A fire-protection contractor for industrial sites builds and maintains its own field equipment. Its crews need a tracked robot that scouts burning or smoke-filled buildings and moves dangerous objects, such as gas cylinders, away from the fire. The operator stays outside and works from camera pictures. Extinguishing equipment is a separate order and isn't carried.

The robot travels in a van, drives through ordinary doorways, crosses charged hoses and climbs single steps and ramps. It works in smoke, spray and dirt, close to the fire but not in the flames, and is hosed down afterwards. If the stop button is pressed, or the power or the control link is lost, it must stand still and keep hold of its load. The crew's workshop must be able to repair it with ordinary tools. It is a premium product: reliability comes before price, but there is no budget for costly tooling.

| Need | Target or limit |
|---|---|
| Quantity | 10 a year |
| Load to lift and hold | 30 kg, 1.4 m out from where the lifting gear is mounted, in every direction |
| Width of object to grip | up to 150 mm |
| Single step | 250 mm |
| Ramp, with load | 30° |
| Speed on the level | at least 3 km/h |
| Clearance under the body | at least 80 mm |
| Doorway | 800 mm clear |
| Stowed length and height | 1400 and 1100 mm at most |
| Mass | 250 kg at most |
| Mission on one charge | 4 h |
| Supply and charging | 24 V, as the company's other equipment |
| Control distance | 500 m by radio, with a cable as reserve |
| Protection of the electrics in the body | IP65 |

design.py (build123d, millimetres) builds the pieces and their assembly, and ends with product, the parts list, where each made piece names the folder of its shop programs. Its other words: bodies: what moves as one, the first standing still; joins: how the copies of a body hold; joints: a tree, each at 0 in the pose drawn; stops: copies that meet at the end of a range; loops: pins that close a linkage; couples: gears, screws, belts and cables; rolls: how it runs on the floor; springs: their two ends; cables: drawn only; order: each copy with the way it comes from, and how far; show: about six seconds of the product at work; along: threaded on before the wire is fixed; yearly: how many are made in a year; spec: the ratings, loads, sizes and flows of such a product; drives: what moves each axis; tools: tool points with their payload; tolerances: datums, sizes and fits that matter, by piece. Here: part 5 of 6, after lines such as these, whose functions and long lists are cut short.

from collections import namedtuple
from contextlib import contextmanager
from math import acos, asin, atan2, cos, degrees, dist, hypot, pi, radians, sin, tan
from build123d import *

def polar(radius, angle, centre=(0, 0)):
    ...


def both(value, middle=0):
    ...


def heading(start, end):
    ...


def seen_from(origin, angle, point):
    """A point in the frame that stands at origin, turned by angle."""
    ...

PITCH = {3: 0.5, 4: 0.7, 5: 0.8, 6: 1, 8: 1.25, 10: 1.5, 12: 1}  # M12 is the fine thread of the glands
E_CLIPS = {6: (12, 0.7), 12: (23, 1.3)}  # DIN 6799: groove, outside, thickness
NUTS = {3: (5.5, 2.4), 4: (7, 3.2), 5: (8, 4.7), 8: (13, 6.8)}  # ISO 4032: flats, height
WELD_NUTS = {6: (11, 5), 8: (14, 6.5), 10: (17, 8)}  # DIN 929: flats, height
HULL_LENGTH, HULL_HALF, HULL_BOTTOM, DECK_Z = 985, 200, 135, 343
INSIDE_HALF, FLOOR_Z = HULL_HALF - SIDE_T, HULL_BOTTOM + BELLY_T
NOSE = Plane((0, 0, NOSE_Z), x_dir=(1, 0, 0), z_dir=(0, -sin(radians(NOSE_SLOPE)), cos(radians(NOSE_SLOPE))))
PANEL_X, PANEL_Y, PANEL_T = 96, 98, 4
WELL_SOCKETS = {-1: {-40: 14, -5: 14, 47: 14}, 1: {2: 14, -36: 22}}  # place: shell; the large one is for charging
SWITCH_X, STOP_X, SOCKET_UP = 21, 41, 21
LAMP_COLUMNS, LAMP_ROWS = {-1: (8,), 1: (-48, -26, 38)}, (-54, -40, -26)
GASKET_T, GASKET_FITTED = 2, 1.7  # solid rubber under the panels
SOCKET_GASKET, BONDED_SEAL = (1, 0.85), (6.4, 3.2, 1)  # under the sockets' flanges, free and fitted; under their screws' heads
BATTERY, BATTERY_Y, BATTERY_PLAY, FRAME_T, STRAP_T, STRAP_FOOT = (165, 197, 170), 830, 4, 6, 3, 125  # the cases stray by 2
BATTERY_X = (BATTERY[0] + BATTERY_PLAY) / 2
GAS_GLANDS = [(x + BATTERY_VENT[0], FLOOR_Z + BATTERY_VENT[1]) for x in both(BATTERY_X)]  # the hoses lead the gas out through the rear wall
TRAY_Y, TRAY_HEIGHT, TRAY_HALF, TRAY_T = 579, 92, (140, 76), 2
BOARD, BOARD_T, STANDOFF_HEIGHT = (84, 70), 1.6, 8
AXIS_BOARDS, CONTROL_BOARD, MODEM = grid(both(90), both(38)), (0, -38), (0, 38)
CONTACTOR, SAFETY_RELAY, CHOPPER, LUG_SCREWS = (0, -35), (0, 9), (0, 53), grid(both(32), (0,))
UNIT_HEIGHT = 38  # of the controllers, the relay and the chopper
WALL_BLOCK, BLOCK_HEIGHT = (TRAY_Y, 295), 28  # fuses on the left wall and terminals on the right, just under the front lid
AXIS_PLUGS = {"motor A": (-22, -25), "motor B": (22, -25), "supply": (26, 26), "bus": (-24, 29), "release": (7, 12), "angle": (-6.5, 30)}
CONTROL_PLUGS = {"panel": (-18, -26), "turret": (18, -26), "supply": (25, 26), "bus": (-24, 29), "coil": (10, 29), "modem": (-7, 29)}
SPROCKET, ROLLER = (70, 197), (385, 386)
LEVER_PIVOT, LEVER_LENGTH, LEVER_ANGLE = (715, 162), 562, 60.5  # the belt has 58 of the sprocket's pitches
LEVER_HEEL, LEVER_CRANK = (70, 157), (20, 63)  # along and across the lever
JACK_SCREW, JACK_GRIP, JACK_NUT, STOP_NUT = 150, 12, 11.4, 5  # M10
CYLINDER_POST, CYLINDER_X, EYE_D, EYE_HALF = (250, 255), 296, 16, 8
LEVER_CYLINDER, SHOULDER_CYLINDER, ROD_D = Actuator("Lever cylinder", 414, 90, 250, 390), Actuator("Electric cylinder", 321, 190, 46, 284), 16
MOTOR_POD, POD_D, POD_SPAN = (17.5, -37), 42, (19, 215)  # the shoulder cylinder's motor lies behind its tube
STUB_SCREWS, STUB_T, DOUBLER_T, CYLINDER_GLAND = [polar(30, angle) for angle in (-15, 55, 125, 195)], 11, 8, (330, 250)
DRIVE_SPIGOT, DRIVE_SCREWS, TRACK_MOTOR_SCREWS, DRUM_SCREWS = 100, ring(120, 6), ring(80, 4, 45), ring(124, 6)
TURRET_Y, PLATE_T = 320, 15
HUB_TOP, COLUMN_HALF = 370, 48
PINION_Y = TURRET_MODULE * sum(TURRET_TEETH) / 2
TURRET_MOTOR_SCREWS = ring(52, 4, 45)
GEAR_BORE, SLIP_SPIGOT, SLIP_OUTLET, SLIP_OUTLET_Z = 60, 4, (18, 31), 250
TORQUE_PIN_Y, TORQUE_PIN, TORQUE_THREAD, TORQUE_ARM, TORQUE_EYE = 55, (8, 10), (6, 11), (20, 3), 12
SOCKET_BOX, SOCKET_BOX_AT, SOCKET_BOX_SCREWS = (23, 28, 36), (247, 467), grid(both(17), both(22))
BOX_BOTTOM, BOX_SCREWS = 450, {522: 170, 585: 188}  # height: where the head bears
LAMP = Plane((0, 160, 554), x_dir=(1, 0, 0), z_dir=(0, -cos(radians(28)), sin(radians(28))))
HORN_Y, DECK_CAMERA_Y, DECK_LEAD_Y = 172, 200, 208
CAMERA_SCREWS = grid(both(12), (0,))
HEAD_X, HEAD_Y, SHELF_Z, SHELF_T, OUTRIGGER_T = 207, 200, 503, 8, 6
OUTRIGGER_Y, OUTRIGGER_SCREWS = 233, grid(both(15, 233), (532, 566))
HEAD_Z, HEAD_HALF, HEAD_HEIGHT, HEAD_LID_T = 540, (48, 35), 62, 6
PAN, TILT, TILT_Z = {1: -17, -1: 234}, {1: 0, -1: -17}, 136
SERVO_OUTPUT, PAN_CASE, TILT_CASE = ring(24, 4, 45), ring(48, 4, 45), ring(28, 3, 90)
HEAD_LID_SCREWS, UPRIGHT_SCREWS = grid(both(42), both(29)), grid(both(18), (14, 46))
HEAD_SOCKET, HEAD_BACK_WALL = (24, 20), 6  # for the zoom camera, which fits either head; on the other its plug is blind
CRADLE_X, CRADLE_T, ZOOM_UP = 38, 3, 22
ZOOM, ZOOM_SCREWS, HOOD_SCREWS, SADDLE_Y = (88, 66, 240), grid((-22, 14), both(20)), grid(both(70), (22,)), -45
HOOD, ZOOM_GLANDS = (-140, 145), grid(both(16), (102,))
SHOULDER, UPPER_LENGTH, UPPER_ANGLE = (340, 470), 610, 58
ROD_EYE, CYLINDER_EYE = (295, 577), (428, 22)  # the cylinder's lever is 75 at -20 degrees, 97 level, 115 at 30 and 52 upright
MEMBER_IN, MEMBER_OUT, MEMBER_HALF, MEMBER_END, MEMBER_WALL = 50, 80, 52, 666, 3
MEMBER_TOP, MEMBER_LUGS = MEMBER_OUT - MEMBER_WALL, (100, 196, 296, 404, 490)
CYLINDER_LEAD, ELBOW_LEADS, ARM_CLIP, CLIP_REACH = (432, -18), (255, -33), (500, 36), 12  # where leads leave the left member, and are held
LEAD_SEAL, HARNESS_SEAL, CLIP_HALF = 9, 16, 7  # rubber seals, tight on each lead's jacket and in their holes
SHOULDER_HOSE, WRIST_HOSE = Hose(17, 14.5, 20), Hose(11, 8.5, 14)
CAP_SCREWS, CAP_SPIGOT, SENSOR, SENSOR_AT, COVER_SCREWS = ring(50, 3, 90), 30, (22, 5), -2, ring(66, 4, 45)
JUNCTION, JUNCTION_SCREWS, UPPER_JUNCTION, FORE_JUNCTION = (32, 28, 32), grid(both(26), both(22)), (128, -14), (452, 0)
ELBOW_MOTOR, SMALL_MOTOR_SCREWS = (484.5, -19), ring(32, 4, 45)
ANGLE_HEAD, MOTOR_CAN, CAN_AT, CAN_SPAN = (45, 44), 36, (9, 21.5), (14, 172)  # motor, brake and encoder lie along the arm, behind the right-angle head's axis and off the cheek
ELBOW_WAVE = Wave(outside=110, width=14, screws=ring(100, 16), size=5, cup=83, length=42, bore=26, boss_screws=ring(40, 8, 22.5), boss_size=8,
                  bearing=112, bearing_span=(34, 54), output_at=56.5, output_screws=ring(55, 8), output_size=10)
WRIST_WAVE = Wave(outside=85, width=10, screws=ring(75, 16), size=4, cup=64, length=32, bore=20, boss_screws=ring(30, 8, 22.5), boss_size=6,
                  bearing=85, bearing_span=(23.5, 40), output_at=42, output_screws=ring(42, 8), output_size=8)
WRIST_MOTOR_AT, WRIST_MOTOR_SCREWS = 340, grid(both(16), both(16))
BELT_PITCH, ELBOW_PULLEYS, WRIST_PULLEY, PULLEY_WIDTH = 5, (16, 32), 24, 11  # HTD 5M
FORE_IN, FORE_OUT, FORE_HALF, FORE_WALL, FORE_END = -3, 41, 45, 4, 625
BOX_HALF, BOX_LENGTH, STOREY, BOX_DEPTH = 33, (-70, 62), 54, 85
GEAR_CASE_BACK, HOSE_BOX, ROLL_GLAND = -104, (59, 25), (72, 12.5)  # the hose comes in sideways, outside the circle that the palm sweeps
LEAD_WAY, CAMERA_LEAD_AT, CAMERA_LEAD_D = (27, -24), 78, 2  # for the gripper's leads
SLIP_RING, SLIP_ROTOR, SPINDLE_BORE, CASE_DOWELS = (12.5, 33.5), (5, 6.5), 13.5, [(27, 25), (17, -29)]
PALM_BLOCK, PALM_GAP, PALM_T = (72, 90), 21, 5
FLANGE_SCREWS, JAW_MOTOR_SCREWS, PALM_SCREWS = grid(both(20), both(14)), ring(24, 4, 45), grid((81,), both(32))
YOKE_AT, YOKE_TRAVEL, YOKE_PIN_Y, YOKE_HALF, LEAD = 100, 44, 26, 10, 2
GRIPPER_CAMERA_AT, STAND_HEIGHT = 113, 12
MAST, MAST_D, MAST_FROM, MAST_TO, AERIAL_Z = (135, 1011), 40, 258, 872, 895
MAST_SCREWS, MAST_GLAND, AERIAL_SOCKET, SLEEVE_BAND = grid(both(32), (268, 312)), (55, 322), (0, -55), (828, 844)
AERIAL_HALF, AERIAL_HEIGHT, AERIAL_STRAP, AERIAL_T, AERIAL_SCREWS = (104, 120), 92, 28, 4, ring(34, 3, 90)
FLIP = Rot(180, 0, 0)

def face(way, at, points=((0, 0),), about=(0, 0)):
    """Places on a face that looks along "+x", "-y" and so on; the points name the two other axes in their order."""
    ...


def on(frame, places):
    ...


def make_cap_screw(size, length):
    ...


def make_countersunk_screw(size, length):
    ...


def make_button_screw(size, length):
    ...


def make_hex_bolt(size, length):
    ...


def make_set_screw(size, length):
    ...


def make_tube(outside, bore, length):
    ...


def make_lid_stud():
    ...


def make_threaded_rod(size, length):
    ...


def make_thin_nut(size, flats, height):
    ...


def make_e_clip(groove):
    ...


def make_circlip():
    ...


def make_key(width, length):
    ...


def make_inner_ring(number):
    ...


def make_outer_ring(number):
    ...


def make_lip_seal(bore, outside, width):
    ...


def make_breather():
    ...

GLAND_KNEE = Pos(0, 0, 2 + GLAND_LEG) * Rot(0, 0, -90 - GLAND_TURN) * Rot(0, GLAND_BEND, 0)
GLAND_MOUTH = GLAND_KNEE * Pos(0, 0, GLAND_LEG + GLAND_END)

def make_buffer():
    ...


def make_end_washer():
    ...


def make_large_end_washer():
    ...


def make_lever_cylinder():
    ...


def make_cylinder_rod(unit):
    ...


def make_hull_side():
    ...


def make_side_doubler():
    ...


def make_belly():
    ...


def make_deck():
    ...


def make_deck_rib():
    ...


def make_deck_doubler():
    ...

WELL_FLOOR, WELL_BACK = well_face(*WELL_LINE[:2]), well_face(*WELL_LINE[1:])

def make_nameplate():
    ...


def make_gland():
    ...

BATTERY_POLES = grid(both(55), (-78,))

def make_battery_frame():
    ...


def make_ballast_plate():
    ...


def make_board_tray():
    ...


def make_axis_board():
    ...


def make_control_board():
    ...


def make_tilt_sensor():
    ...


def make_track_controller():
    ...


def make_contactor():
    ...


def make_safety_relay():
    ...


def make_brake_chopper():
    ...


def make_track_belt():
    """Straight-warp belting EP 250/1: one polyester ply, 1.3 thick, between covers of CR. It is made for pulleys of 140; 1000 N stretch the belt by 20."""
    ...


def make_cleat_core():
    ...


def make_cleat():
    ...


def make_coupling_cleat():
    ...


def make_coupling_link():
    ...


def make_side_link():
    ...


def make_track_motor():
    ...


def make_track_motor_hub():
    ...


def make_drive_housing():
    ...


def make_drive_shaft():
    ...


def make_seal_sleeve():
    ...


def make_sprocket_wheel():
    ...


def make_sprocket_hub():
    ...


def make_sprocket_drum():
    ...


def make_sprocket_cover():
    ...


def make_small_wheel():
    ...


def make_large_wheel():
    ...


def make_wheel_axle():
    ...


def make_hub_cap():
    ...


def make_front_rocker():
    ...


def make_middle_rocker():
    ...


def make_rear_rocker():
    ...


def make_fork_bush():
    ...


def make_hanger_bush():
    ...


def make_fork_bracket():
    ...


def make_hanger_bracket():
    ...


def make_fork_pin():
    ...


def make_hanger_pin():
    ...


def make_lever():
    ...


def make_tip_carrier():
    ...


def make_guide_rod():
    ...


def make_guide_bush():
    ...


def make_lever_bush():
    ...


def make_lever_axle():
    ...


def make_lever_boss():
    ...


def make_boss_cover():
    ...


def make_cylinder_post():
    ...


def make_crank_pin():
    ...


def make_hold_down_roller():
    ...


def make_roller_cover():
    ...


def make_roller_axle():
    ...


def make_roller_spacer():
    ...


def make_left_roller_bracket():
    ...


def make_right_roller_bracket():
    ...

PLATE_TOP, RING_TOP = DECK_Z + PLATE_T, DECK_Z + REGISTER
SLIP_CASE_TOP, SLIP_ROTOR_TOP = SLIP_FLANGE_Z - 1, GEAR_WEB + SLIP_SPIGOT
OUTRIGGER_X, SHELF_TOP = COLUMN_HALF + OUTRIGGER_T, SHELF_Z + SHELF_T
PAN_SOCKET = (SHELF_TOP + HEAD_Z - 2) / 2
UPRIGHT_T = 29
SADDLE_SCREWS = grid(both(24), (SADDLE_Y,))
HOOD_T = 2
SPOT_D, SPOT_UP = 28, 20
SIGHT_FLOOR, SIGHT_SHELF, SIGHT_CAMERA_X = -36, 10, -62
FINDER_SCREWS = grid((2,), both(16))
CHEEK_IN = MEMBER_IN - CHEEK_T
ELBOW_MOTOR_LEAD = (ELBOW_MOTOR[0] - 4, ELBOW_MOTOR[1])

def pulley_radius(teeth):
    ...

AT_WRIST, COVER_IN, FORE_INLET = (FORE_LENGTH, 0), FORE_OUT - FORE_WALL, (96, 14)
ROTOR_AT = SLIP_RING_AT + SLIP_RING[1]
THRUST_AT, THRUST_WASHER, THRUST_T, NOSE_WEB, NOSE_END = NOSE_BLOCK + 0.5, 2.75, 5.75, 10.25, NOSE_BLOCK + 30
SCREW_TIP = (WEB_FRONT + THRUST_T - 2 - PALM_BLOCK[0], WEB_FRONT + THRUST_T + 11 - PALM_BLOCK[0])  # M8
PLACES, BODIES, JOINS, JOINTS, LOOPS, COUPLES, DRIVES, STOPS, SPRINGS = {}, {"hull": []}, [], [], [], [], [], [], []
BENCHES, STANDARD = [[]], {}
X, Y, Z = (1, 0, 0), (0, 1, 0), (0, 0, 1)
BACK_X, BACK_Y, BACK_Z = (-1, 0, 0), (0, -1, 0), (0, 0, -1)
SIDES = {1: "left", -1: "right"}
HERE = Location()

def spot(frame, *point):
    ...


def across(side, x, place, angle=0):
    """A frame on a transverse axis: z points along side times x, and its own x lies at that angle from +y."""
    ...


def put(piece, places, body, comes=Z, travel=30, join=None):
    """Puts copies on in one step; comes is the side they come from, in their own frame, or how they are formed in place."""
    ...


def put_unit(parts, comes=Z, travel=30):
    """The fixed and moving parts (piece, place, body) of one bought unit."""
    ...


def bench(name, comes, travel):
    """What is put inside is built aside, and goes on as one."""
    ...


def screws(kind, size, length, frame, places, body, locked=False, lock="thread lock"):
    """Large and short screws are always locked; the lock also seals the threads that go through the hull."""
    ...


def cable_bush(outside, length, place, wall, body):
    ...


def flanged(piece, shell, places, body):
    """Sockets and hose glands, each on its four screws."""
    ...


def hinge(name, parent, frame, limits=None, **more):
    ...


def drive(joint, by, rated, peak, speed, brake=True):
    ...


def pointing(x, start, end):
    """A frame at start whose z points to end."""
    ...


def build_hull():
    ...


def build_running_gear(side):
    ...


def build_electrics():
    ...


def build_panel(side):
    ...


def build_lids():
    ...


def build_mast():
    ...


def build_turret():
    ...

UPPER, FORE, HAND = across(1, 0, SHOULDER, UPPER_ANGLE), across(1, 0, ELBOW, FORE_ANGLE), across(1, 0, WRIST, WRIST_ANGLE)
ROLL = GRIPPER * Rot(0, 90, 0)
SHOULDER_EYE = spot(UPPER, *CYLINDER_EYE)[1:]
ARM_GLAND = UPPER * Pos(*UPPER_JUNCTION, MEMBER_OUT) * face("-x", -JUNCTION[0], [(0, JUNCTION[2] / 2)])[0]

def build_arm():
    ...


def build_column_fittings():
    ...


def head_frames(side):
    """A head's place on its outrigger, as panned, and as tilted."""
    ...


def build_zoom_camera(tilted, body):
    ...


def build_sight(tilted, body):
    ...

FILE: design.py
def build_head(side):
    pan, tilt = f"{SIDES[side]} pan", f"{SIDES[side]} tilt"
    axis, panned, tilted = head_frames(side)
    with bench(f"{SIDES[side]} outrigger", (side, 0, 0), 30):  # TIG welded
        foot = put("Outrigger foot", across(1, COLUMN_HALF if side > 0 else -OUTRIGGER_X, (0, 0)), "turret")
        shelf = put("Outrigger shelf", Pos(0, 0, SHELF_Z) if side > 0 else Pos(0, 0, SHELF_TOP) * Rot(0, 180, 0), "turret", X, join=("weld", foot))
        put("Outrigger rib", Pos(0, OUTRIGGER_Y) * Rot(0, 0, 90 - 90 * side) * Rot(90, 0, 0), "turret", Y, join=("weld", foot, shelf))
    screws("Cap screw", 6, 16, HERE, face("+x" if side > 0 else "-x", side * OUTRIGGER_X, OUTRIGGER_SCREWS), "turret")
    with bench(f"{SIDES[side]} pan foot", Z, 30):
        put("Pan foot", axis, "turret")
        flanged("Connector", 18, on(axis, face("+x", 24, [(0, PAN_SOCKET)])), "turret")
    with bench(f"{SIDES[side]} head", Z, 30):
        cable_bush(10.5, 9, on(panned, face("+x", HEAD_HALF[0], [(0, 30)]))[0], put("Head box", panned, pan), pan)
        pan_servo = put_unit([("Pan servo", panned * Pos(0, 0, 5) * FLIP, pan), ("Pan servo output", axis * Pos(0, 0, HEAD_Z + 5) * FLIP, "turret")], BACK_Z, 70)
        screws("Countersunk screw", 3, 10, panned, face("-z", 0, PAN_CASE), pan)
        flanged("Connector", 18, on(panned, face("+y", HEAD_HALF[1], [HEAD_SOCKET])), pan)
        put("Head lid", panned * Pos(0, 0, HEAD_HEIGHT), pan)
        screws("Countersunk screw", 3, 12, panned, face("+z", HEAD_HEIGHT + HEAD_LID_T, HEAD_LID_SCREWS), pan)
        put("Head upright", panned, pan, X)
        screws("Countersunk screw", 4, 35, panned, face("+x", HEAD_HALF[0] + UPRIGHT_T, UPRIGHT_SCREWS), pan)
        case, output = on(panned, face("-x", HEAD_HALF[0], [(0, TILT_Z)])) + on(tilted, face("-x", HEAD_HALF[0]))
        tilt_servo = put_unit([("Tilt servo", case, pan), ("Tilt servo output", output, tilt)])
        screws("Countersunk screw", 3, 12, case, face("-z", -UPRIGHT_T, TILT_CASE), pan)
        put("Sight cradle" if side > 0 else "Zoom cradle", tilted, tilt, BACK_X)
        screws("Button screw", 4, 10, tilted, face("-x", CRADLE_X - CRADLE_T, SERVO_OUTPUT), tilt)
        (build_sight if side > 0 else build_zoom_camera)(tilted, tilt)
    screws("Cap screw", 4, 40, axis, face("-z", SHELF_Z, SERVO_OUTPUT), "turret")
    hinge(pan, "turret", panned, [-150, 150])
    hinge(tilt, pan, on(tilted, face("+x", HEAD_HALF[0]))[0], [-60 - TILT[side], 60 - TILT[side]])
    drive(pan, pan_servo, 5, 8, 30, False)
    drive(tilt, tilt_servo, 5, 8, 30, False)


build_hull()
ROAD_WHEELS = [build_running_gear(side) for side in SIDES]
build_electrics()
build_turret()
build_lids()
build_arm()
build_column_fittings()
for side in SIDES:
    build_head(side)
    build_panel(side)
build_mast()

# ================================================================ materials and bought parts
RED, GREY, DARK, LIGHT = "#b5262a paint", "#7b8088 paint", "#44464a paint", "#b9bab6 paint"
PLATE, SHEET, STEEL, SHAFT, STAINLESS = "aluminium 6061-T6", "aluminium 5052-H32", "mild steel S235", "steel C45", "stainless steel 303"
MADE = {
    (STEEL, RED): ["Belly", "Hull side", "Deck", "Battery frame", "Side doubler", "Deck rib", "Deck doubler", "Ballast plate"],
    (STEEL, "zinc steel"): ["Battery strap"],
    (SHEET, RED): ["Panel frame", "Switch well", "Stop well", "Well cheek", "Front lid", "Rear lid", "Outrigger foot", "Outrigger shelf", "Outrigger rib", "Arm channel", "Left arm cover", "Right arm cover", "Lamp plate"],
    ("ABS", "#b9bab6 plastic"): ["Aerial base", "Aerial strap", "Aerial wing"],
    (SHEET, LIGHT): ["Zoom cradle", "Sight cradle"],
    (SHEET, GREY): ["Boss cover"],
    (SHEET, "white paint"): ["Camera hood"],
    (SHEET, "aluminium"): ["Board tray", "Nameplate", "Small indicator plate", "Large indicator plate"],
    (PLATE, RED): ["Turret plate", "Lamp box", "Head box", "Head lid", "Head upright", "Left arm member", "Right arm member", "Elbow housing", "Shoulder cover", "Forearm", "Forearm cover", "Joint cap", "Junction box", "Upper junction box", "Mast foot", "Mast tube"],
    (PLATE, GREY): ["Small wheel", "Large wheel", "Sprocket drum", "Sprocket cover", "Lever", "Lever boss", "Left column half", "Right column half", "Pan foot", "Left elbow cheek", "Right elbow cheek", "Roller cover", "Left roller bracket", "Right roller bracket"],
    (PLATE, DARK): ["Front rocker", "Middle rocker", "Rear rocker", "Hanger bracket", "Tip carrier", "Turret hub", "Left socket box", "Right socket box", "Elbow barrel", "Wrist box", "Gear case", "Gear cover", "Motor lid", "Wrist plate", "Camera stand", "Palm block"],
    (PLATE, LIGHT): ["Fork bracket", "Column lid", "Lamp saddle", "Upper palm plate", "Lower palm plate", "Inner link", "Finger"],
    ("aluminium 7075-T6", LIGHT): ["Outer link"],
    (PLATE, "aluminium"): ["Drive housing", "Sprocket wheel", "Hold-down roller", "Hub cap", "Motor post", "Turret motor plate", "Mast sleeve", "Roll spindle", "Wrist input wall"],
    (SHAFT, "zinc steel"): ["Drive shaft", "Sprocket hub", "Lever axle", "Cylinder post", "Crank pin", "Roller axle", "Shoulder pin", "Rod eye pin", "Cylinder pin", "Large end washer"],
    ("alloy steel 42CrMo4", "zinc steel"): ["Wheel axle"],
    ("alloy steel 42CrMo4", "blackened steel"): ["Turret gear", "Turret pinion", "Roll gear", "Roll pinion"],
    (STAINLESS, "stainless steel"): ["Guide rod", "Fork pin", "Seal sleeve", "End washer", "Roller spacer", "Shoulder spacer", "Spring bobbin", "Elbow pin"],
    ("stainless steel 420", "stainless steel"): ["Hanger pin", "Link pin"],  # from hardened and tempered bar, 1.4021 QT800
    ("stainless steel 304", "stainless steel"): ["Coupling link", "Side link"],
    (STEEL, "steel"): ["Cleat core"],
    ("phosphor bronze", "bronze"): ["Hanger bush", "Lever bush", "Guide bush", "Jaw nut", "Palm nose"],
    ("phosphor bronze", DARK): ["Fork bush"],
    ("spring steel", "blackened steel"): ["Balance spring"],
    ("fabric", "#3f3d3c rubber"): ["Track belt"],
    ("rubber CR", "#3f3d3c rubber"): ["Column pad", "Finger pad"],
    ("rubber CR", "#7d4a30 rubber"): ["Cleat", "Coupling cleat"],
    ("rubber EPDM", "black rubber"): ["Panel gasket"],
    ("foam", "black rubber"): ["Front lid gasket", "Rear lid gasket", "Battery pad", "Battery liner"],
    ("FR4", "green plastic"): ["Axis board", "Control board"],
}


def threads(places, size, depth, male=False):
    return [{"male": male, "d": size, "pitch": PITCH[size], "from": spot(place), "to": spot(place, 0, 0, -depth)} for place in places]


def stem(length, size=12, start=0):
    return threads([Pos(0, 0, start)], size, length, True)


def unit(name, finish, *parts, material="aluminium"):
    """The parts (piece, grams, threads) of one bought unit."""
    return {piece: {"bought": name, "finish": finish, "material": material, "grams": grams, **({"threads": holes[0]} if holes else {})} for piece, grams, *holes in parts}


def tapped_face(looks, at, points, size, depth):
    return threads(face(looks, at, points), size, depth)


def output_threads(wave):
    thickness = wave.output_at - wave.length
    return tapped_face("-z", wave.length, wave.boss_screws, wave.boss_size, thickness) + tapped_face("+z", wave.output_at, wave.output_screws, wave.output_size, thickness)


BOUGHT = {
    **unit("brushless planetary gear motor 24 V 900 W, 32:1, hollow output, with encoder and 128 N m brake (at the output)", "blackened steel", ("Track motor", 5600, tapped_face("+z", 0, TRACK_MOTOR_SCREWS, 6, 16)), ("Track motor hub", 280), material="steel"),
    **unit("sealed in-line ball screw linear actuator 24 V 150 W, 8 kN, stroke 90, 414 shut, with brake, end switches and multi-turn absolute encoder", "aluminium", ("Lever cylinder", 2600), ("Lever cylinder rod", 200)),
    **unit("sealed ball screw linear actuator with parallel motor 24 V 150 W, 8 kN, stroke 190, 321 shut, with brake, end switches and multi-turn absolute encoder", "aluminium", ("Electric cylinder", 2900), ("Electric cylinder rod", 350)),
    **unit("planetary gear motor 24 V 100 W, 304:1, with multi-turn absolute encoder and 100 N m brake (at the output)", "blackened steel", ("Turret motor", 1900, tapped_face("+z", 0, TURRET_MOTOR_SCREWS, 5, 12.5)), ("Turret motor shaft", 90), material="steel"),
    **unit("crossed roller bearing RU124, 80 x 165 x 22", "steel", ("Slewing outer ring", 1450), ("Slewing inner ring", 1150), material="steel"),
    **unit("sealed right-angle gear motor 24 V 100 W, 12:1, with multi-turn absolute encoder and 2.8 N m brake (at the output)", "blackened steel", ("Elbow motor", 950, tapped_face("+z", 0, SMALL_MOTOR_SCREWS, 4, 10)), ("Elbow motor shaft", 20), material="steel"),
    **unit("strain wave reducer set size 32, 160:1, with input shaft", "steel", ("Elbow circular spline", 400), ("Elbow flexspline", 150), ("Elbow wave generator", 340), material="steel"),
    **unit("sealed crossed roller bearing for strain wave size 32, 26 x 112 x 22.5", "steel", ("Elbow bearing outer ring", 620), ("Elbow bearing inner ring", 380, output_threads(ELBOW_WAVE)), material="steel"),
    **unit("right-angle gear motor 24 V 70 W, 10:1, with multi-turn absolute encoder and 2 N m brake (at the output)", "aluminium", ("Wrist motor", 560, tapped_face("-z", FORE_IN + FORE_WALL, WRIST_MOTOR_SCREWS, 4, 10)), ("Wrist motor shaft", 20)),
    **unit("strain wave reducer set size 25, 160:1, with input shaft", "steel", ("Wrist circular spline", 190), ("Wrist flexspline", 70), ("Wrist wave generator", 160), material="steel"),
    **unit("sealed crossed roller bearing for strain wave size 25, 20 x 85 x 18.5", "steel", ("Wrist bearing outer ring", 300, tapped_face("-z", WRIST_WAVE.bearing_span[0], WRIST_WAVE.screws, 4, 16.5)), ("Wrist bearing inner ring", 150, output_threads(WRIST_WAVE)), material="steel"),
    **unit("planetary gear motor 24 V 25 W, 756:1, with multi-turn absolute encoder and 45 N m brake (at the output)", "blackened steel", ("Roll motor", 720, tapped_face("+z", 0, SMALL_MOTOR_SCREWS, 4, 10)), ("Roll motor shaft", 40), material="steel"),
    **unit("planetary gear motor 24 V 60 W, 66:1, with multi-turn absolute encoder, shaft seal and Tr12x2 lead screw, which floats axially in its gearhead", "steel", ("Jaw motor", 420, tapped_face("+z", 0, JAW_MOTOR_SCREWS, 3, 7.5)), ("Lead screw", 90, [{"male": True, "d": 12, "pitch": LEAD, "from": [0, 0, 0], "to": [0, 0, THRUST_AT - PALM_BLOCK[0]]}, *stem(SCREW_TIP[1] - SCREW_TIP[0], 8, SCREW_TIP[1])]), material="steel"),
    **unit("needle thrust bearing AXK 0821 with washers LS 0821 and AS 0821, 8 x 21 x 5.75", "steel", ("Thrust shaft washer", 6), ("Thrust cage and washer", 4), material="steel"),
    **unit("self-locking servo actuator 24 V 10 W, 5 N m, CAN, with encoder and hollow shaft, 56 mm", "aluminium", ("Pan servo", 300, tapped_face("+z", 0, PAN_CASE, 3, 10)), ("Pan servo output", 35, tapped_face("+z", 7, SERVO_OUTPUT, 4, 10))),
    **unit("self-locking servo actuator 24 V 10 W, 5 N m, CAN, with encoder and hollow shaft, 38 mm", "aluminium", ("Tilt servo", 110, tapped_face("-z", -25, TILT_CASE, 3, 10)), ("Tilt servo output", 40, tapped_face("+z", HEAD_HALF[0] - CRADLE_X, SERVO_OUTPUT, 4, 10))),
    **unit("sealed lead-acid battery 12 V 45 Ah with a central gas port", "black plastic", ("Battery", 14500), material="ABS"),
    **unit("brushless motor controller 24 V 80 A, CAN, with brake output", "aluminium", ("Track controller", 450)),
    **unit("DC contactor 24 V 150 A", "black plastic", ("Contactor", 400), material="PA6-GF30"),
    **unit("safety relay 24 V 1.5 W, six force-guided make contacts 6 A", "black plastic", ("Safety relay", 70), material="PA6-GF30"),
    **unit("brake chopper for 24 V drives, 30 V 50 A, with its 0.6 ohm dump resistor for 500 J", "aluminium", ("Brake chopper", 280)),
    **unit("capsule slip ring 12.5, 18 ways, 2 A, with side outlet", "black plastic", ("Slip ring", 10), ("Slip ring rotor", 2), material="PBT-GF30"),
    **unit("through-bore slip ring 8 x 56 x 135 with rotor flange, torque arm and leads, gold contacts, 78 ways: 6 of 10 A, 8 of 5 A, 64 of 2 A", "aluminium", ("Turret slip ring", 620), ("Turret slip ring rotor", 180)),
    **unit("rubber damping grommet 8 x 15 x 10, for a hole of 12 in 3 mm", "black rubber", ("Torque arm grommet", 1.3), material="rubber NBR"),
    **unit("shoulder screw ISO 7379 8 x 10, thread M6", "zinc steel", ("Shoulder screw with thread lock", 11, stem(*TORQUE_THREAD[::-1])), material="steel"),
    **unit("rubber bush 13.5 x 5 x 6", "black rubber", ("Rotor bush", 1), material="rubber EPDM"),
    **unit("polyurethane buffer 25 x 10, 90 Shore A, with stud M6", "black rubber", ("Rocker buffer", 12, stem(10, 6)), material="TPU"),
    **unit("cable sealing insert 16 x 8, four holes", "black rubber", ("Harness seal", 2), material="rubber EPDM"),
    **unit("cable sealing insert 16 x 6, four holes", "black rubber", ("Forearm seal", 1), material="rubber EPDM"),
    **unit("cable sealing insert 9 x 6 for a lead of 5", "black rubber", ("Lead seal", 1), material="rubber EPDM"),
    **unit("cable sealing bush 5.5 x 5 for a lead of 2", "black rubber", ("Cable bush 5.5x5", 0.1), material="rubber EPDM"),
    **unit("silicone potting compound", "black rubber", ("Column potting", 10), material="silicone"),
    **unit("flange gasket for socket 2RM14", "black rubber", ("Socket gasket", 1), material="rubber EPDM"),
    **unit("flange gasket for socket 2RM22", "black rubber", ("Large socket gasket", 1), material="rubber EPDM"),
    **unit("bonded seal M3, 3.2 x 6.4 x 1", "zinc steel", ("Bonded seal M3", 0.2), material="steel"),
    **unit("fuse block with a 100 A main fuse, eight blade fuses and a minus bar", "black plastic", ("Fuse block", 160), material="PA6-GF30"),
    **unit("terminal block, 16 ways, 16 A", "grey plastic", ("Terminal block", 90), material="PA6"),
    **unit("radio and cable modem with video switch and 12 V camera supply, 24 V 30 W", "aluminium", ("Radio modem", 160)),
    **unit("sealed camera 12 V 2 W with infrared lamps", GREY, ("Small camera", 130, tapped_face("-z", 0, CAMERA_SCREWS, 4, 12))),
    **unit("sealed zoom camera 12 V 6 W", "white paint", ("Zoom camera", 1200, tapped_face("-z", 0, ZOOM_SCREWS, 5, 10) + tapped_face("+x", ZOOM[0] / 2, HOOD_SCREWS, 3, 8) + tapped_face("-x", -ZOOM[0] / 2, HOOD_SCREWS, 3, 8) + tapped_face("+z", ZOOM[1], SADDLE_SCREWS, 4, 10))),
    **unit("LED spot lamp 12 V 3 W", "aluminium", ("Spot lamp", 80)),
    **unit("laser range finder 12 V 2 W with pointer", "black paint", ("Range finder", 200, tapped_face("-z", 0, FINDER_SCREWS, 4, 10))),
    **unit("LED beacon 24 V 3 W", "#f0301c plastic", ("Beacon", 110, stem(10)), material="PC"),
    **unit("horn 24 V 3 W", "black plastic", ("Horn", 70, [{"male": True, "d": 12, "pitch": 1, "from": [0, 0, 0], "to": [0, 0, -8]}]), material="ABS"),
    **unit("magnetic angle encoder 5 V", "black plastic", ("Angle sensor", 15), material="PBT-GF30"),
    **unit("two-axis tilt sensor module 5 V, for circuit boards", "black plastic", ("Tilt sensor", 1), material="PBT-GF30"),
    **unit("encoder magnet NdFeB N35H 6 x 3, diametrically magnetised", "nickel", ("Sensor magnet", 0.6), material="NdFeB"),
    **unit("round socket 2RM14 on a square flange", "nickel", ("Socket", 14)),
    **unit("round socket 2RM18, seven pins, with its cable plug", "nickel", ("Connector", 42)),
    **{piece: entry for size, (_, height) in WELD_NUTS.items() for piece, entry in unit(f"weld nut DIN 929 M{size}", "steel", (f"Weld nut M{size}", round(size**3 / 100), tapped_face("+z", height, [(0, 0)], size, height)), material="mild steel S235").items()},
    **unit("breather vent M12x1 with a membrane, IP67", "black plastic", ("Breather", 3, stem(6)), material="PA6"),
    **unit("O-ring NBR 210 x 4", "black rubber", ("Turret O-ring", 10), material="rubber NBR"),
    **unit("washer DIN 7349 M4, 4.3 x 12 x 1.6", "zinc steel", ("Thick washer M4", 1), material="steel"),
    **unit("weld stud M6x25", "steel", ("Lid stud", 5, stem(20, 6)), material="mild steel S235"),
    **unit("round socket 2RM22 on a square flange", "nickel", ("Large socket", 26)),
    **unit("fitting for metal hose 11, on a square flange 24", "aluminium", ("Hose gland", 8)),
    **unit("45 degree fitting for metal hose 17, on a square flange 30", "aluminium", ("Angled hose gland", 15)),
    **unit("fitting for metal hose 17, on a square flange 30", "aluminium", ("Large hose gland", 13)),
    **unit("P-clip 11 with rubber lining", "zinc steel", ("Cable clip", 5), material="steel"),
    **unit("stub antenna 430 MHz, M12x1, with its coaxial plug", "black plastic", ("Antenna", 45, stem(14)), material="ABS"),
    **unit("cable gland M12x1", "nickel", ("Gland", 14, stem(8)), material="brass"),
    **unit("latching stop button 24 V 3 A, M12x1", "black plastic", ("Stop button", 15, stem(10)), material="PA6"),
    **unit("sealed toggle switch 24 V 3 A, M6", "nickel", ("Main switch", 8, stem(9, 6, 7)), material="brass"),
    **unit("LED indicator block 24 V, three lamps", "black plastic", ("Indicator block", 6), material="PC"),
    **unit("shaft seal NBR 32 x 52 x 7", "black rubber", ("Drive seal", 18), material="rubber NBR"),
    **unit("shaft seal NBR 110 x 130 x 12", "black rubber", ("Turret seal", 70), material="rubber NBR"),
    **unit("toothed belt HTD 5M, 375 x 9", "black rubber", ("Elbow belt", 14), material="rubber CR"),
    **unit("toothed belt HTD 5M, 600 x 9", "black rubber", ("Wrist belt", 22), material="rubber CR"),
    "Circlip": {"bought": "circlip DIN 471 25 x 1.2", "finish": "blackened steel", "material": "spring steel", "grams": 2, "flexible": True},
    **unit("ball bearing 6806-2RS, 30 x 42 x 7", "steel", ("Bearing 6806 outer ring", 16), ("Bearing 6806 inner ring", 10), material="steel"),
    # Bearings with both rings pressed have the wider clearance C3
    **unit("ball bearing 6002-2RS C3, 15 x 32 x 9", "steel", ("Bearing 6002 outer ring", 21), ("Bearing 6002 inner ring", 11), material="steel"),
    **unit("ball bearing 6004-2RS C3, 20 x 42 x 12", "steel", ("Bearing 6004 outer ring", 45), ("Bearing 6004 inner ring", 24), material="steel"),
    **unit("ball bearing 6205-2RS C3, 25 x 52 x 15", "steel", ("Bearing 6205 outer ring", 82), ("Bearing 6205 inner ring", 46), material="steel"),
    **unit("ball bearing 6800-2RS C3, 10 x 19 x 5", "steel", ("Bearing 6800 outer ring", 3), ("Bearing 6800 inner ring", 2), material="steel"),
    **unit("ball bearing 6805-2RS C3, 25 x 37 x 7", "steel", ("Bearing 6805 outer ring", 13), ("Bearing 6805 inner ring", 9), material="steel"),
    **unit("ball bearing 6808-2RS C3, 40 x 52 x 7", "steel", ("Bearing 6808 outer ring", 20), ("Bearing 6808 inner ring", 14), material="steel"),
    **{piece: entry for teeth in (*ELBOW_PULLEYS, WRIST_PULLEY) for piece, entry in unit(f"toothed pulley HTD 5M, {teeth} teeth, with flanges and D bore", "aluminium", (f"Pulley {teeth}", round(teeth * teeth / 18), tapped_face("+x", pulley_radius(teeth), [(0, PULLEY_WIDTH / 2)], 3, pulley_radius(teeth) - 3))).items()},
    **{f"Bearing 688 {which} ring": {"bought": "BEARING 688"} for which in ("outer", "inner")},
    **STANDARD,
    **{f"E-clip {groove}": {"bought": f"DIN6799 {groove}", "finish": "stainless steel"} for groove in E_CLIPS},
    **{piece: {**STANDARD[piece], "finish": RED} for piece in ("Countersunk screw M3x12", "Countersunk screw M4x35")},  # painted over
    **{piece: {"bought": name} for piece, name in (("Lead O-ring", "ORING 10x2"), ("Lock nut M8", "ISO7040 M8"), ("Lock nut M10", "ISO7040 M10"), ("Stop nut with thread lock", "ISO4035 M10"), ("Jack screw with thread lock", f"ROD M10x{JACK_SCREW}"), ("Washer M8", "ISO7089 M8"), ("Washer M10", "ISO7089 M10"), ("Panel nut", "ISO4035 M12x1"), ("Switch nut", "ISO4035 M6"), ("Wing nut", "DIN315 M6"), ("Standoff", "STANDOFF M3x8"), ("Crank dowel", "ISO2338 8x40"))},
}


def depth(body):
    """How many joints lie between a body and the hull."""
    return next((1 + depth(joint["on"]) for joint in JOINTS if joint["moves"] == body), 0)


def copies(piece, shape):
    return [place * shape for place in PLACES[piece]]


# ================================================================ cables
CABLES = []
BLACK, WHITE, LIVE, HOSE = "black rubber", "white plastic", "red rubber", "stainless steel"
SOCKET_X = COLUMN_HALF + SOCKET_BOX[2] / 2
BOARD_TOP = FLOOR_Z + TRAY_HEIGHT + STANDOFF_HEIGHT + BOARD_T


def corners_of(legs, radius):
    """Each leg is (body, frame, corners in that frame), and may end in a bend radius of its own."""
    return [(body, Vector(*spot(frame, *corner)), own[0] if own else radius) for body, frame, leg, *own in legs for corner in leg]


def cable(diameter, finish, *legs, bend=3.2):
    """A cable round corners, bent to so many diameters."""
    corners = corners_of(legs, bend * diameter)
    spans = [b[1] - a[1] for a, b in zip(corners, corners[1:])]
    wanted = [0] + [radius * tan(radians(a.get_angle(b)) / 2) for a, b, (_, _, radius) in zip(spans, spans[1:], corners[1:])] + [0]
    through = []
    for k, span in enumerate(spans):
        share, along = min(1, span.length / (wanted[k] + wanted[k + 1] or 1)), span.normalized()
        for (body, corner, _), offset in ((corners[k], wanted[k]), (corners[k + 1], -wanted[k + 1])):
            point = corner + along * offset * share
            if not through or dist(point, through[-1][1]) > 0.5:
                through.append([body, [round(v, 2) for v in point], [round(v, 3) for v in along]])
    CABLES.append({"d": diameter, "finish": finish, "through": through})


def bundle(places, radius, *legs, clocked=0):
    """The legs of each lead in a bundle, which starts clocked by that angle: it keeps its place across the bundle, without twist."""
    corners, leads = corners_of(legs, radius), {}
    ways = [(b[1] - a[1]).normalized() for a, b in zip(corners, corners[1:])]
    for lead, place in places.items():
        aside, leads[lead] = Plane((0, 0, 0), z_dir=ways[0]).from_local_coords(seen_from((0, 0), -clocked, place)), []
        for (body, corner, bend), before, after in zip(corners, ways[:1] + ways, ways + ways[-1:]):
            mitre, inward = before + after, after - before * after.dot(before)
            point = aside - before * (aside.dot(mitre) / before.dot(mitre))
            leads[lead].append((body, HERE, [tuple(corner + point)], bend - aside.dot(inward) / (inward.length or 1)))
            aside = point - after * point.dot(after)
    return leads


def in_hull(*corners):
    return "hull", HERE, corners


def in_turret(*corners):
    return "turret", HERE, corners


def rising(x, y, z, height):
    return [(x, y, z), (x, y, height)]


def axis_plug(number, name, height):
    (x, y), (a, b) = AXIS_BOARDS[number - 1], AXIS_PLUGS[name]
    return rising(x + a, TRAY_Y + y + b, BOARD_TOP, height)


def control_plug(name, height):
    (x, y), (a, b) = CONTROL_BOARD, CONTROL_PLUGS[name]
    return rising(x + a, TRAY_Y + y + b, BOARD_TOP, height)


def modem_plug(x, y, height):
    return rising(x, TRAY_Y + MODEM[1] + y, FLOOR_Z + TRAY_HEIGHT + TRAY_T + 26, height)


def block_way(side, y, z):
    """A place on the fuse block, to the left, or on the terminal block."""
    return side * (INSIDE_HALF - BLOCK_HEIGHT), WALL_BLOCK[0] + y, WALL_BLOCK[1] + z


def wire_supply():
    pole_y, pole_z = BATTERY_Y + BATTERY_POLES[0][1], FLOOR_Z + BATTERY[2] + 5
    inner, outer = both(BATTERY_POLES[1][0], BATTERY_X)
    contactor_y, top, behind = TRAY_Y + CONTACTOR[1], FLOOR_Z + UNIT_HEIGHT, TRAY_Y + TRAY_HALF[1] + 18
    wall, (front, rear) = INSIDE_HALF - 18, both(24, WALL_BLOCK[0])
    cable(8, BLACK, in_hull((-inner, pole_y, pole_z), (inner, pole_y, pole_z)))
    cable(8, LIVE, in_hull((outer, pole_y, pole_z), (outer, 700, pole_z), (wall, 660, 310), (wall, rear, 310)))
    cable(8, BLACK, in_hull((-outer, pole_y, pole_z), (-outer, 690, pole_z), (-110, 690, 162), (-110, TRAY_Y + 50, 162)))
    cable(8, LIVE, in_hull((wall, front, 275), (wall, 478, 275), (wall, 478, 190), (0, 478, 190), (0, contactor_y - 24, 190)))
    cable(6, LIVE, in_hull((10, contactor_y + 24, 190), (10, 685, 190), (wall, 685, 190), (wall, 685, 290), (wall, rear, 290)))
    cable(6, BLACK, in_hull((110, TRAY_Y + 50, 162), (110, behind, 162), (wall, behind, 162), (wall, behind, 275), (wall, rear, 275)))
    cable(6, BLACK, in_hull(*rising(-62, 600, top, 200), *rising(62, 600, top, 200)[::-1]))
    cable(4, LIVE, in_hull(block_way(1, -19, 10), *control_plug("supply", 305)[::-1]))
    cable(3, BLACK, in_hull(*control_plug("coil", 268), (12, 494, 268), (12, 494, 175), (12, contactor_y - 24, 175)))
    cable(4, BLACK, in_hull(*control_plug("modem", 280), *modem_plug(-7, -15, 280)[::-1]))
    relay_y, chopper_y = TRAY_Y + SAFETY_RELAY[1], TRAY_Y + CHOPPER[1]
    cable(3, BLACK, in_hull((-4, contactor_y + 24, 192), *rising(-4, relay_y - 4, top, 192)[::-1]))  # the relay's coil lies across the contactor's
    cable(6, LIVE, in_hull((-14, contactor_y + 24, 197), *rising(-14, chopper_y - 14, top, 197)[::-1]))
    cable(6, BLACK, in_hull(*rising(-14, chopper_y + 14, top, 202), *rising(-62, 612, top, 202)[::-1]))
    for side, boards, z in ((-1, (1, 2), 20), (1, (3, 4), -15)):
        cable(3, BLACK, in_hull((side * 24, relay_y, 165), (side * 50, relay_y, 165)))
        cable(6, LIVE, in_hull((side * 24, contactor_y, 197), *rising(side * 62, contactor_y, top, 197)[::-1]))
        cable(16, BLACK, in_hull((side * 90, TRAY_Y - 50, 162), (side * 90, 230, 162), (side * 23, 170, SPROCKET[1]), (side * 23, SPROCKET[0] + 35, SPROCKET[1])))
        cable(3, BLACK, in_hull(*axis_plug(boards[1], "bus", 270), (side * 80, behind, 270), (side * 80, behind, 200), *rising(side * 80, 620, top, 200)[::-1]))
        for number, y in zip(boards, (-12, 14)):
            _, lane, height = start = block_way(1, y, z)
            cable(6, LIVE, in_hull(start, *[(146, lane, height)] * (y > 0), *axis_plug(number, "supply", height)[::-1]))
            cable(3, BLACK, in_hull(*control_plug("bus", 272), *axis_plug(number, "bus", 272)[::-1]))
            x, edge = side * 21, behind - 6 if y > 0 else TRAY_Y - TRAY_HALF[1] - 12
            cable(3, BLACK, in_hull(*rising(x, relay_y + y / 2, top, 215), (x, edge, 215), (x, edge, 276), *axis_plug(number, "release", 276)[::-1]))
    for x, z in GAS_GLANDS:  # the batteries' gas hoses
        cable(6, WHITE, in_hull((x, BATTERY_Y + BATTERY[1] / 2 + 8, z), (x, HULL_LENGTH + 11, z)))


def wire_chassis():
    for side, board, plug in ((-1, 1, "motor A"), (1, 3, "motor B")):
        lane, (y, z) = side * 160, CYLINDER_GLAND
        case = polar(CYLINDER_GLAND[0] - CYLINDER_POST[0], heading(CYLINDER_POST, spot(across(1, 0, LEVER_PIVOT, LEVER_ANGLE), *LEVER_CRANK)[1:]), CYLINDER_POST)
        inside = in_hull(*axis_plug(board, plug, 305), (lane, 500, 305), (lane, 420, z), (lane, y, z), (side * 228, y, z))
        cable(6, BLACK, inside, (f"{SIDES[side]} lever cylinder", HERE, [(side * 248, *case), (side * (CYLINDER_X - 30), *case)]))
        frame = NOSE.location * Pos(side * PANEL_X, PANEL_Y, GASKET_FITTED)
        charging = [block_way(1, -20, -24), (140, 556, 271), (130, 490, 268)]
        fittings = [(x, SOCKET_GASKET[1] - 10, modem_plug(x / 4, 20, 326) if shell == 14 else charging) for x, shell in WELL_SOCKETS[side].items()]
        fittings.append((*((STOP_X, -16) if side > 0 else (SWITCH_X, -14)), control_plug("panel", 300)))
        for k, (x, back, end) in enumerate(fittings):
            lane = side * (104 + 6 * k)
            cable(4, BLACK, ("hull", frame * WELL_BACK, [(x, SOCKET_UP, back), (x, SOCKET_UP, back - 24)]), in_hull((lane, 230, 268), (lane, 440, 268), *end[::-1]))
        for k, x in enumerate(LAMP_COLUMNS[side]):
            lane, rear = side * (132 + 5 * k), LAMP_ROWS[-1] + 6
            cable(3, BLACK, ("hull", frame * WELL_FLOOR, [(x, rear, -7), (x, rear + 14, -7)]), in_hull((lane, 230, 260), (lane, 440, 260), *control_plug("panel", 292)[::-1]))
    cable(3, BLACK, in_hull(*rising(0, DECK_LEAD_Y, PLATE_TOP, 275), (-90, 260, 275), (-90, 450, 275), *modem_plug(-15, 0, 320)[::-1]))
    cable(6, BLACK, in_hull(*axis_plug(2, "motor A", 296), (-72, 485, 296), (-72, 470, 180), (-72, TURRET_Y + PINION_Y, 180), (-28, TURRET_Y + PINION_Y, 180)))
    (x, z), socket = MAST_GLAND, (MAST[0] + AERIAL_SOCKET[0], MAST[1] + AERIAL_SOCKET[1])
    cable(6, BLACK, in_hull(*modem_plug(15, 0, z - 8), (x, 695, z - 8), (x, 735, z), (x, 1020, z), (x + 20, 1020, 420), (MAST[0] + 10, 975, 560), (MAST[0] - 12, 975, 700), *rising(*socket, AERIAL_Z + AERIAL_T - 38, 790)[::-1]), bend=5)

def to_the_slip_ring(side):
    """Past the turret's motor to an outlet of the slip ring's case, which stands still."""
    return in_hull((side * 48, 475, SLIP_OUTLET_Z), (side * 58, TURRET_Y, SLIP_OUTLET_Z), (side * SLIP_OUTLET[1], TURRET_Y, SLIP_OUTLET_Z))


def up_the_turret(side):
    """From the slip ring's rotor through gear and hub, which all turn as one."""
    return in_turret(*rising(side * 12, TURRET_Y, SLIP_ROTOR_TOP, RING_TOP), (side * 8, TURRET_Y, 385))


def wire_turret():
    """The terminal block gathers what the heads, the beacon and the horn need."""
    cable(4, LIVE, in_hull(block_way(1, 0, 14), block_way(-1, 0, 14)))
    cable(4, BLACK, in_hull(*modem_plug(-18, -22, 290), block_way(-1, 16, -5)))
    cable(4, BLACK, in_hull(*control_plug("turret", 290), (-110, 563, 290), block_way(-1, -16, -5)))
    (y, z), lane, box_y, box_z = WALL_BLOCK, 15 - INSIDE_HALF, SOCKET_BOX_AT[0] - 9.5, SOCKET_BOX_AT[1]
    places = {1: (3.1, 0), -1: (-3.1, 0), "beacon": (0, 3.5), "horn": (0, -3.5)}
    feeds = bundle(places, 24, in_hull((lane, y - 24, z), (lane, 515, z), (-70, 495, 275)), to_the_slip_ring(-1))
    leads = bundle(places, 24, up_the_turret(-1), clocked=-70)
    for side in SIDES:
        cable(6, BLACK, *feeds[side])
        cable(6, BLACK, *leads[side], in_turret((-12, TURRET_Y - 2, 412), (-side * 12, box_y, box_z), (side * SOCKET_X, box_y, box_z)))
    for name in ("beacon", "horn"):
        cable(3, BLACK, *feeds[name])
    lamp_way = [(TURRET_Y, 420), (275, 455), (250, 518)]
    cable(3, BLACK, *leads["beacon"], in_turret(*[(-6, *p) for p in lamp_way], (-4, 215, 530)), ("turret", LAMP.location, [(0, 0, -45), (0, 0, -10)]))
    cable(3, BLACK, *leads["horn"], in_turret(*[(-15, *p) for p in lamp_way], *rising(0, HORN_Y, BOX_BOTTOM + 8, 515)[::-1]))


def wire_head(side):
    pan, tilt, mouth = f"{SIDES[side]} pan", f"{SIDES[side]} tilt", SOCKET_BOX_AT[0] - SOCKET_BOX[0] - 34
    axis, panned, tilted = head_frames(side)
    loop = [(125, 135, 470), (150, 190, 488), (225, 255, 495), (300, 240, PAN_SOCKET), (300, HEAD_Y, PAN_SOCKET)] if side > 0 else [(-SOCKET_X, 150, 410), (-112, 150, 410), (-112, 150, PAN_SOCKET), (-112, HEAD_Y, PAN_SOCKET)]
    cable(6, WHITE, in_turret(*[(side * SOCKET_X, y, SOCKET_BOX_AT[1]) for y in (mouth, mouth - 40)], *loop), ("turret", axis, [(24 + 34, 0, PAN_SOCKET)]), bend=5)
    cable(3, BLACK, ("turret", axis, [(14, 0, PAN_SOCKET), *rising(0, 0, HEAD_Z - 2, PAN_SOCKET)[::-1]]))
    duct = HEAD_HALF[0] + 12
    cable(3, BLACK, (pan, panned, [(28, 2, 30), (duct, 2, 30), (duct, 2, TILT_Z - 19)]))
    if side > 0:
        cable(3, BLACK, (tilt, tilted, [(CRADLE_X, 2, 0), (10, 2, 0)]))
        cable(3, BLACK, (tilt, tilted, [(CRADLE_X, -2, 0), (26, -2, 0), (24, -50, -10), (SIGHT_CAMERA_X + 10, -52, 0), (SIGHT_CAMERA_X, -48, SIGHT_SHELF + 18), (SIGHT_CAMERA_X, -25, SIGHT_SHELF + 18)]))
        return
    glands, top = [rising(x, y, ZOOM_UP - 14, ZOOM_UP - 44)[::-1] for x, y in ZOOM_GLANDS], ZOOM_UP + ZOOM[1] + HOOD_T
    (x, z), plug = HEAD_SOCKET, HEAD_HALF[1] + 34
    cable(4, BLACK, (pan, panned, [(x, plug, z), (x, plug + 26, z), (duct + 20, plug + 26, z - 12), (duct + 20, 46, z + 8), (x, 50, z + 26)]), (tilt, tilted, glands[1]))
    cable(3, BLACK, (tilt, tilted, [(0, SADDLE_Y + 26, top + SPOT_UP), (0, 0, top + SPOT_UP), (4, 35, top + 2), (-10, HOOD[1] + 16, top + 4), (-16, HOOD[1] + 22, ZOOM_UP - 44), *glands[0]]), bend=8)


def wire_arm():
    """Seven leads from their plugs in the hull, by the turret's slip ring: 0.75 mm2 for the motors (0.25 for the jaws') and screened pairs for the encoders, in round PUR jackets.
    Corrugated, watertight metal hoses guard them over shoulder and wrist; a second slip ring takes the gripper's two through the roll joint, each pole of the jaws' motor on two of its ways."""
    over, level, low, lane = UPPER_JUNCTION[1], MEMBER_OUT + JUNCTION[2] / 2, MEMBER_TOP - 6, CLIP_HALF - CHEEK_IN
    front, (gland_x, gland_z), raised = BOX_LENGTH[1], ROLL_GLAND, FORE_OUT + JUNCTION[2] / 2
    # The shoulder's hose is about 240 long and bends on 60 or more; the wrist's is about 330 long and bends on 40 or more
    shoulder_hose = ("turret", HERE, [(142, *SOCKET_BOX_AT), (177, 336, 465)], 62), ("shoulder", ARM_GLAND * GLAND_MOUTH, [(0, 0, 32)], 62)
    wrist_hose = ("elbow", FORE, [(526, 0, raised), (647, 8, 131)], 47), ("wrist", FORE, [(671, 53, 78)], 47), ("wrist", ROLL, [(gland_x, BOX_HALF + 30, front + gland_z)], 47)
    cable(SHOULDER_HOSE.d, HOSE, in_turret((COLUMN_HALF + SOCKET_BOX[2] + 12, *SOCKET_BOX_AT)), *shoulder_hose, ("shoulder", ARM_GLAND * GLAND_MOUTH, [(0, 0, 0)]))
    cable(WRIST_HOSE.d, HOSE, ("elbow", FORE, [(FORE_JUNCTION[0] + JUNCTION[0] + 12, 0, raised)]), *wrist_hose, ("wrist", ROLL, [(gland_x, BOX_HALF + 12, front + gland_z)]))
    places = {"shoulder": (2.55, 2.55), "elbow": (-2.55, 2.55), "wrist": (2.55, -2.55), "roll": (-2.2, -2.2), "jaws": (-5.3, -0.5), "camera": (0, 0), "sensor": (5.1, 0)}
    feeds = bundle(places, 22, to_the_slip_ring(1))
    trunk = bundle(
        places, 22, up_the_turret(1), in_turret((8, TURRET_Y, 412), (8, *SOCKET_BOX_AT)), *shoulder_hose,
        ("shoulder", ARM_GLAND * GLAND_KNEE, [(0, 0, 0)], 19), ("shoulder", UPPER, [(112, over, level), (148, -8, 66), (182, 0, 66), (212, 0, 66)]), clocked=-135)
    # The loop over the elbow is 325 long from its clip; the forearm at its far end needs 310
    loop = ("shoulder", UPPER, [(546, ARM_CLIP[1], lane), (630, 120, lane)]), ("elbow", UPPER, [(590, 160, lane), (544, 128, lane)])
    elbow = bundle(
        {"wrist": (-3, 0), "roll": (3, -1.2), "jaws": (1.6, 3.6), "camera": (-0.6, -4.3)}, 20,
        ("shoulder", UPPER, [(226, -2, low), *rising(*ELBOW_LEADS, low, lane), (284, 0, lane), (410, 0, lane), (446, ARM_CLIP[1], lane), (*ARM_CLIP, lane)]),
        *loop, ("elbow", FORE, [*rising(*FORE_INLET, lane, 24), (125, FORE_INLET[1], 24)]))
    wrist = bundle(
        {"roll": (-1.5, 0), "jaws": (2.1, 0), "camera": (0.9, 2.3)}, 16,
        ("elbow", FORE, [(150, 20, 16), (190, 30, 12), (385, 30, 12), (415, 0, 12), *rising(*FORE_JUNCTION, 12, raised)]), *wrist_hose, ("wrist", ROLL, [(gland_x, BOX_HALF - 6, front + gland_z)]))
    turn = GEAR_CASE_BACK + 3
    spindle = bundle(
        {"jaws": (-1, 0), "camera": (1.6, 0)}, 10.5,
        ("wrist", ROLL, [*rising(66, 10.7, front + 14, front - 7), *rising(*LEAD_WAY, front - 7, turn), (*polar(SLIP_RING[0] / 2, heading((0, 0), LEAD_WAY)), turn)]))
    rotor, case = ROTOR_AT + SLIP_ROTOR[1], pointing(0, SHOULDER_EYE, ROD_EYE)
    cable(3, BLACK, ("gripper roll", ROLL, rising(1, 0, rotor, PALM_BLOCK[0] - 104)))
    cable(CAMERA_LEAD_D, BLACK, ("gripper roll", ROLL, [*rising(-1.5, 0, rotor, -46), (-16.25, 0, -35), (-16.25, 0, CAMERA_LEAD_AT), (-56, 0, CAMERA_LEAD_AT), (-56, 0, GRIPPER_CAMERA_AT - 25)]))
    leads = {
        "shoulder": (5, axis_plug(4, "motor A", 300), ("shoulder", UPPER, [(240, 3, 69), (410, 0, 69), *rising(*CYLINDER_LEAD, 69, MOTOR_POD[0])]), ("shoulder cylinder", case, [(*MOTOR_POD, POD_SPAN[0])])),
        "elbow": (5, axis_plug(2, "motor B", 302), ("shoulder", UPPER, [(240, -6, 60), (310, -6, 60), (425, -5, 62), (452, ELBOW_MOTOR[1], 69), *rising(*ELBOW_MOTOR_LEAD, 69, ANGLE_HEAD[1] - CHEEK_IN)])),
        "sensor": (2, axis_plug(2, "angle", 280), ("shoulder", UPPER, [(240, 7, 58), (430, 5, 58), (445, -4, 66), (470, -4, low), (490, 0, low), *rising(UPPER_LENGTH - 8.5, 0, low, MEMBER_OUT + SENSOR_AT)])),
        "wrist": (5, axis_plug(3, "motor A", 282), *elbow["wrist"], ("elbow", FORE, [(160, 0, 18), (WRIST_MOTOR_AT - 146, 0, 18)])),
        "roll": (4, axis_plug(4, "motor B", 294), *elbow["roll"], *wrist["roll"], ("wrist", ROLL, rising(70, -3, front + gland_z, front - 10))),
        "jaws": (3, axis_plug(1, "motor B", 282), *elbow["jaws"], *wrist["jaws"], *spindle["jaws"]),
        "camera": (CAMERA_LEAD_D, modem_plug(18, -22, 298), *elbow["camera"], *wrist["camera"], *spindle["camera"]),
    }
    for name, (diameter, plug, *rest) in leads.items():
        cable(diameter, BLACK, in_hull(*plug, (50, 496, plug[-1][2])), *feeds[name])
        cable(diameter, BLACK, *trunk[name], *rest)


wire_supply()
wire_chassis()
wire_turret()
wire_arm()
for side in SIDES:
    wire_head(side)

if __name__ == "__main__":
    assembly = Compound(children=[
        *copies("Belly", make_belly()),  # Belly
        *copies("Hull side", make_hull_side()),  # Hull side
        *copies("Side doubler", make_side_doubler()),  # Side doubler
        *copies("Battery frame", make_battery_frame()),  # Battery frame
        *copies("Weld nut M6", make_thin_nut(6, *WELD_NUTS[6])),  # Weld nut M6
        *copies("Weld nut M10", make_thin_nut(10, *WELD_NUTS[10])),  # Weld nut M10
        *copies("Deck", make_deck()),  # Deck
        *copies("Deck rib", make_deck_rib()),  # Deck rib
        *copies("Deck doubler", make_deck_doubler()),  # Deck doubler
        *copies("Weld nut M8", make_thin_nut(8, *WELD_NUTS[8])),  # Weld nut M8
        *copies("Lid stud", make_lid_stud()),  # Lid stud
        *copies("Set screw M10x10 with thread lock", make_set_screw(10, 10)),  # Set screw M10x10 with thread lock
        *copies("Nameplate", make_nameplate()),  # Nameplate
        *copies("Gland", make_gland()),  # Gland
        *copies("Breather", make_breather()),  # Breather
        *copies("Ballast plate", make_ballast_plate()),  # Ballast plate
        *copies("Drive housing", make_drive_housing()),  # Drive housing
        *copies("Bearing 6205 outer ring", make_outer_ring(6205)),  # Bearing 6205 outer ring
        *copies("Bearing 6205 inner ring", make_inner_ring(6205)),  # Bearing 6205 inner ring
        *copies("Drive shaft", make_drive_shaft()),  # Drive shaft
        *copies("Circlip", make_circlip()),  # Circlip
        *copies("Seal sleeve", make_seal_sleeve()),  # Seal sleeve
        *copies("Drive seal", make_lip_seal(32, 52, 7)),  # Drive seal
        *copies("Key 8x32", make_key(8, 32)),  # Key 8x32
        *copies("Key 8x40", make_key(8, 40)),  # Key 8x40
        *copies("Track motor", make_track_motor()),  # Track motor
        *copies("Track motor hub", make_track_motor_hub()),  # Track motor hub
        *copies("Cap screw M6x35 with thread lock", make_cap_screw(6, 35)),  # Cap screw M6x35 with thread lock
        *copies("Cap screw M6x16 with thread lock", make_cap_screw(6, 16)),  # Cap screw M6x16 with thread lock
        *copies("Sprocket wheel", make_sprocket_wheel()),  # Sprocket wheel
        *copies("Sprocket hub", make_sprocket_hub()),  # Sprocket hub
        *copies("Cap screw M8x25 with thread lock", make_cap_screw(8, 25)),  # Cap screw M8x25 with thread lock
        *copies("Sprocket drum", make_sprocket_drum()),  # Sprocket drum
        *copies("Cap screw M8x45 with thread lock", make_cap_screw(8, 45)),  # Cap screw M8x45 with thread lock
        *copies("Nut M8", make_thin_nut(8, *NUTS[8])),  # Nut M8
        *copies("Large end washer", make_large_end_washer()),  # Large end washer
        *copies("Countersunk screw M8x25 with thread lock", make_countersunk_screw(8, 25)),  # Countersunk screw M8x25 with thread lock
        *copies("Sprocket cover", make_sprocket_cover()),  # Sprocket cover
        *copies("Countersunk screw M3x10", make_countersunk_screw(3, 10)),  # Countersunk screw M3x10
        *copies("Front rocker", make_front_rocker()),  # Front rocker
        *copies("Fork bush", make_fork_bush()),  # Fork bush
        *copies("Bearing 6002 outer ring", make_outer_ring(6002)),  # Bearing 6002 outer ring
        *copies("Bearing 6002 inner ring", make_inner_ring(6002)),  # Bearing 6002 inner ring
        *copies("Wheel axle", make_wheel_axle()),  # Wheel axle
        *copies("Large wheel", make_large_wheel()),  # Large wheel
        *copies("Hub cap", make_hub_cap()),  # Hub cap
        *copies("Countersunk screw M3x16", make_countersunk_screw(3, 16)),  # Countersunk screw M3x16
        *copies("Countersunk screw M6x25 with thread lock", make_countersunk_screw(6, 25)),  # Countersunk screw M6x25 with thread lock
        *copies("Small wheel", make_small_wheel()),  # Small wheel
        *copies("Fork bracket", make_fork_bracket()),  # Fork bracket
        *copies("Rocker buffer", make_buffer()),  # Rocker buffer
        *copies("Fork pin", make_fork_pin()),  # Fork pin
        *copies("E-clip 12", make_e_clip(12)),  # E-clip 12
        *copies("Middle rocker", make_middle_rocker()),  # Middle rocker
        *copies("Hanger bush", make_hanger_bush()),  # Hanger bush
        *copies("Hanger bracket", make_hanger_bracket()),  # Hanger bracket
        *copies("Hanger pin", make_hanger_pin()),  # Hanger pin
        *copies("Rear rocker", make_rear_rocker()),  # Rear rocker
        *copies("Lever axle", make_lever_axle()),  # Lever axle
        *copies("Cylinder post", make_cylinder_post()),  # Cylinder post
        *copies("Lever", make_lever()),  # Lever
        *copies("Lever bush", make_lever_bush()),  # Lever bush
        *copies("Crank pin", make_crank_pin()),  # Crank pin
        *copies("End washer", make_end_washer()),  # End washer
        *copies("Button screw M8x16 with thread lock", make_button_screw(8, 16)),  # Button screw M8x16 with thread lock
        *copies("Guide bush", make_guide_bush()),  # Guide bush
        *copies("Lock nut M10", make_thin_nut(10, 16, JACK_NUT)),  # Lock nut M10
        *copies("Stop nut with thread lock", make_thin_nut(10, 16, STOP_NUT)),  # Stop nut with thread lock
        *copies("Tip carrier", make_tip_carrier()),  # Tip carrier
        *copies("Guide rod", make_guide_rod()),  # Guide rod
        *copies("Jack screw with thread lock", make_threaded_rod(10, JACK_SCREW)),  # Jack screw with thread lock
        *copies("Lever boss", make_lever_boss()),  # Lever boss
        *copies("Cap screw M10x35 with thread lock", make_cap_screw(10, 35)),  # Cap screw M10x35 with thread lock
        *copies("Boss cover", make_boss_cover()),  # Boss cover
        *copies("Countersunk screw M3x8", make_countersunk_screw(3, 8)),  # Countersunk screw M3x8
        *copies("Lever cylinder", make_lever_cylinder()),  # Lever cylinder
        *copies("Lever cylinder rod", make_cylinder_rod(LEVER_CYLINDER)),  # Lever cylinder rod
        *copies("Track belt", make_track_belt()),  # Track belt
        *copies("Cleat core", make_cleat_core()),  # Cleat core
        *copies("Cleat", make_cleat()),  # Cleat
        *copies("Coupling cleat", make_coupling_cleat()),  # Coupling cleat
        *copies("Coupling link", make_coupling_link()),  # Coupling link
        *copies("Side link", make_side_link()),  # Side link
        *copies("Cap screw M5x110 with thread lock", make_cap_screw(5, 110)),  # Cap screw M5x110 with thread lock
        *copies("Nut M5", make_thin_nut(5, *NUTS[5])),  # Nut M5
        *copies("Hold-down roller", make_hold_down_roller()),  # Hold-down roller
        *copies("Bearing 6004 outer ring", make_outer_ring(6004)),  # Bearing 6004 outer ring
        *copies("Bearing 6004 inner ring", make_inner_ring(6004)),  # Bearing 6004 inner ring
        *copies("Roller axle", make_roller_axle()),  # Roller axle
        *copies("Roller spacer", make_roller_spacer()),  # Roller spacer
        *copies("Left roller bracket", make_left_roller_bracket()),  # Left roller bracket
        *copies("Roller cover", make_roller_cover()),  # Roller cover
        *copies("Countersunk screw M4x16", make_countersunk_screw(4, 16)),  # Countersunk screw M4x16
        *copies("Washer M10", make_tube(20, 10.5, 2)),  # Washer M10
        *copies("Hex bolt M10x40 with thread lock", make_hex_bolt(10, 40)),  # Hex bolt M10x40 with thread lock
        *copies("Right roller bracket", make_right_roller_bracket()),  # Right roller bracket
        *copies("Track controller", make_track_controller()),  # Track controller
        *copies("Button screw M4x8 with thread lock", make_button_screw(4, 8)),  # Button screw M4x8 with thread lock
        *copies("Contactor", make_contactor()),  # Contactor
        *copies("Safety relay", make_safety_relay()),  # Safety relay
        *copies("Brake chopper", make_brake_chopper()),  # Brake chopper
        *copies("Board tray", make_board_tray()),  # Board tray
        *copies("Standoff", make_tube(4.2, 3, STANDOFF_HEIGHT)),  # Standoff
        *copies("Axis board", make_axis_board()),  # Axis board
        *copies("Button screw M3x8", make_button_screw(3, 8)),  # Button screw M3x8
        *copies("Control board", make_control_board()),  # Control board
        *copies("Tilt sensor", make_tilt_sensor()),  # Tilt sensor
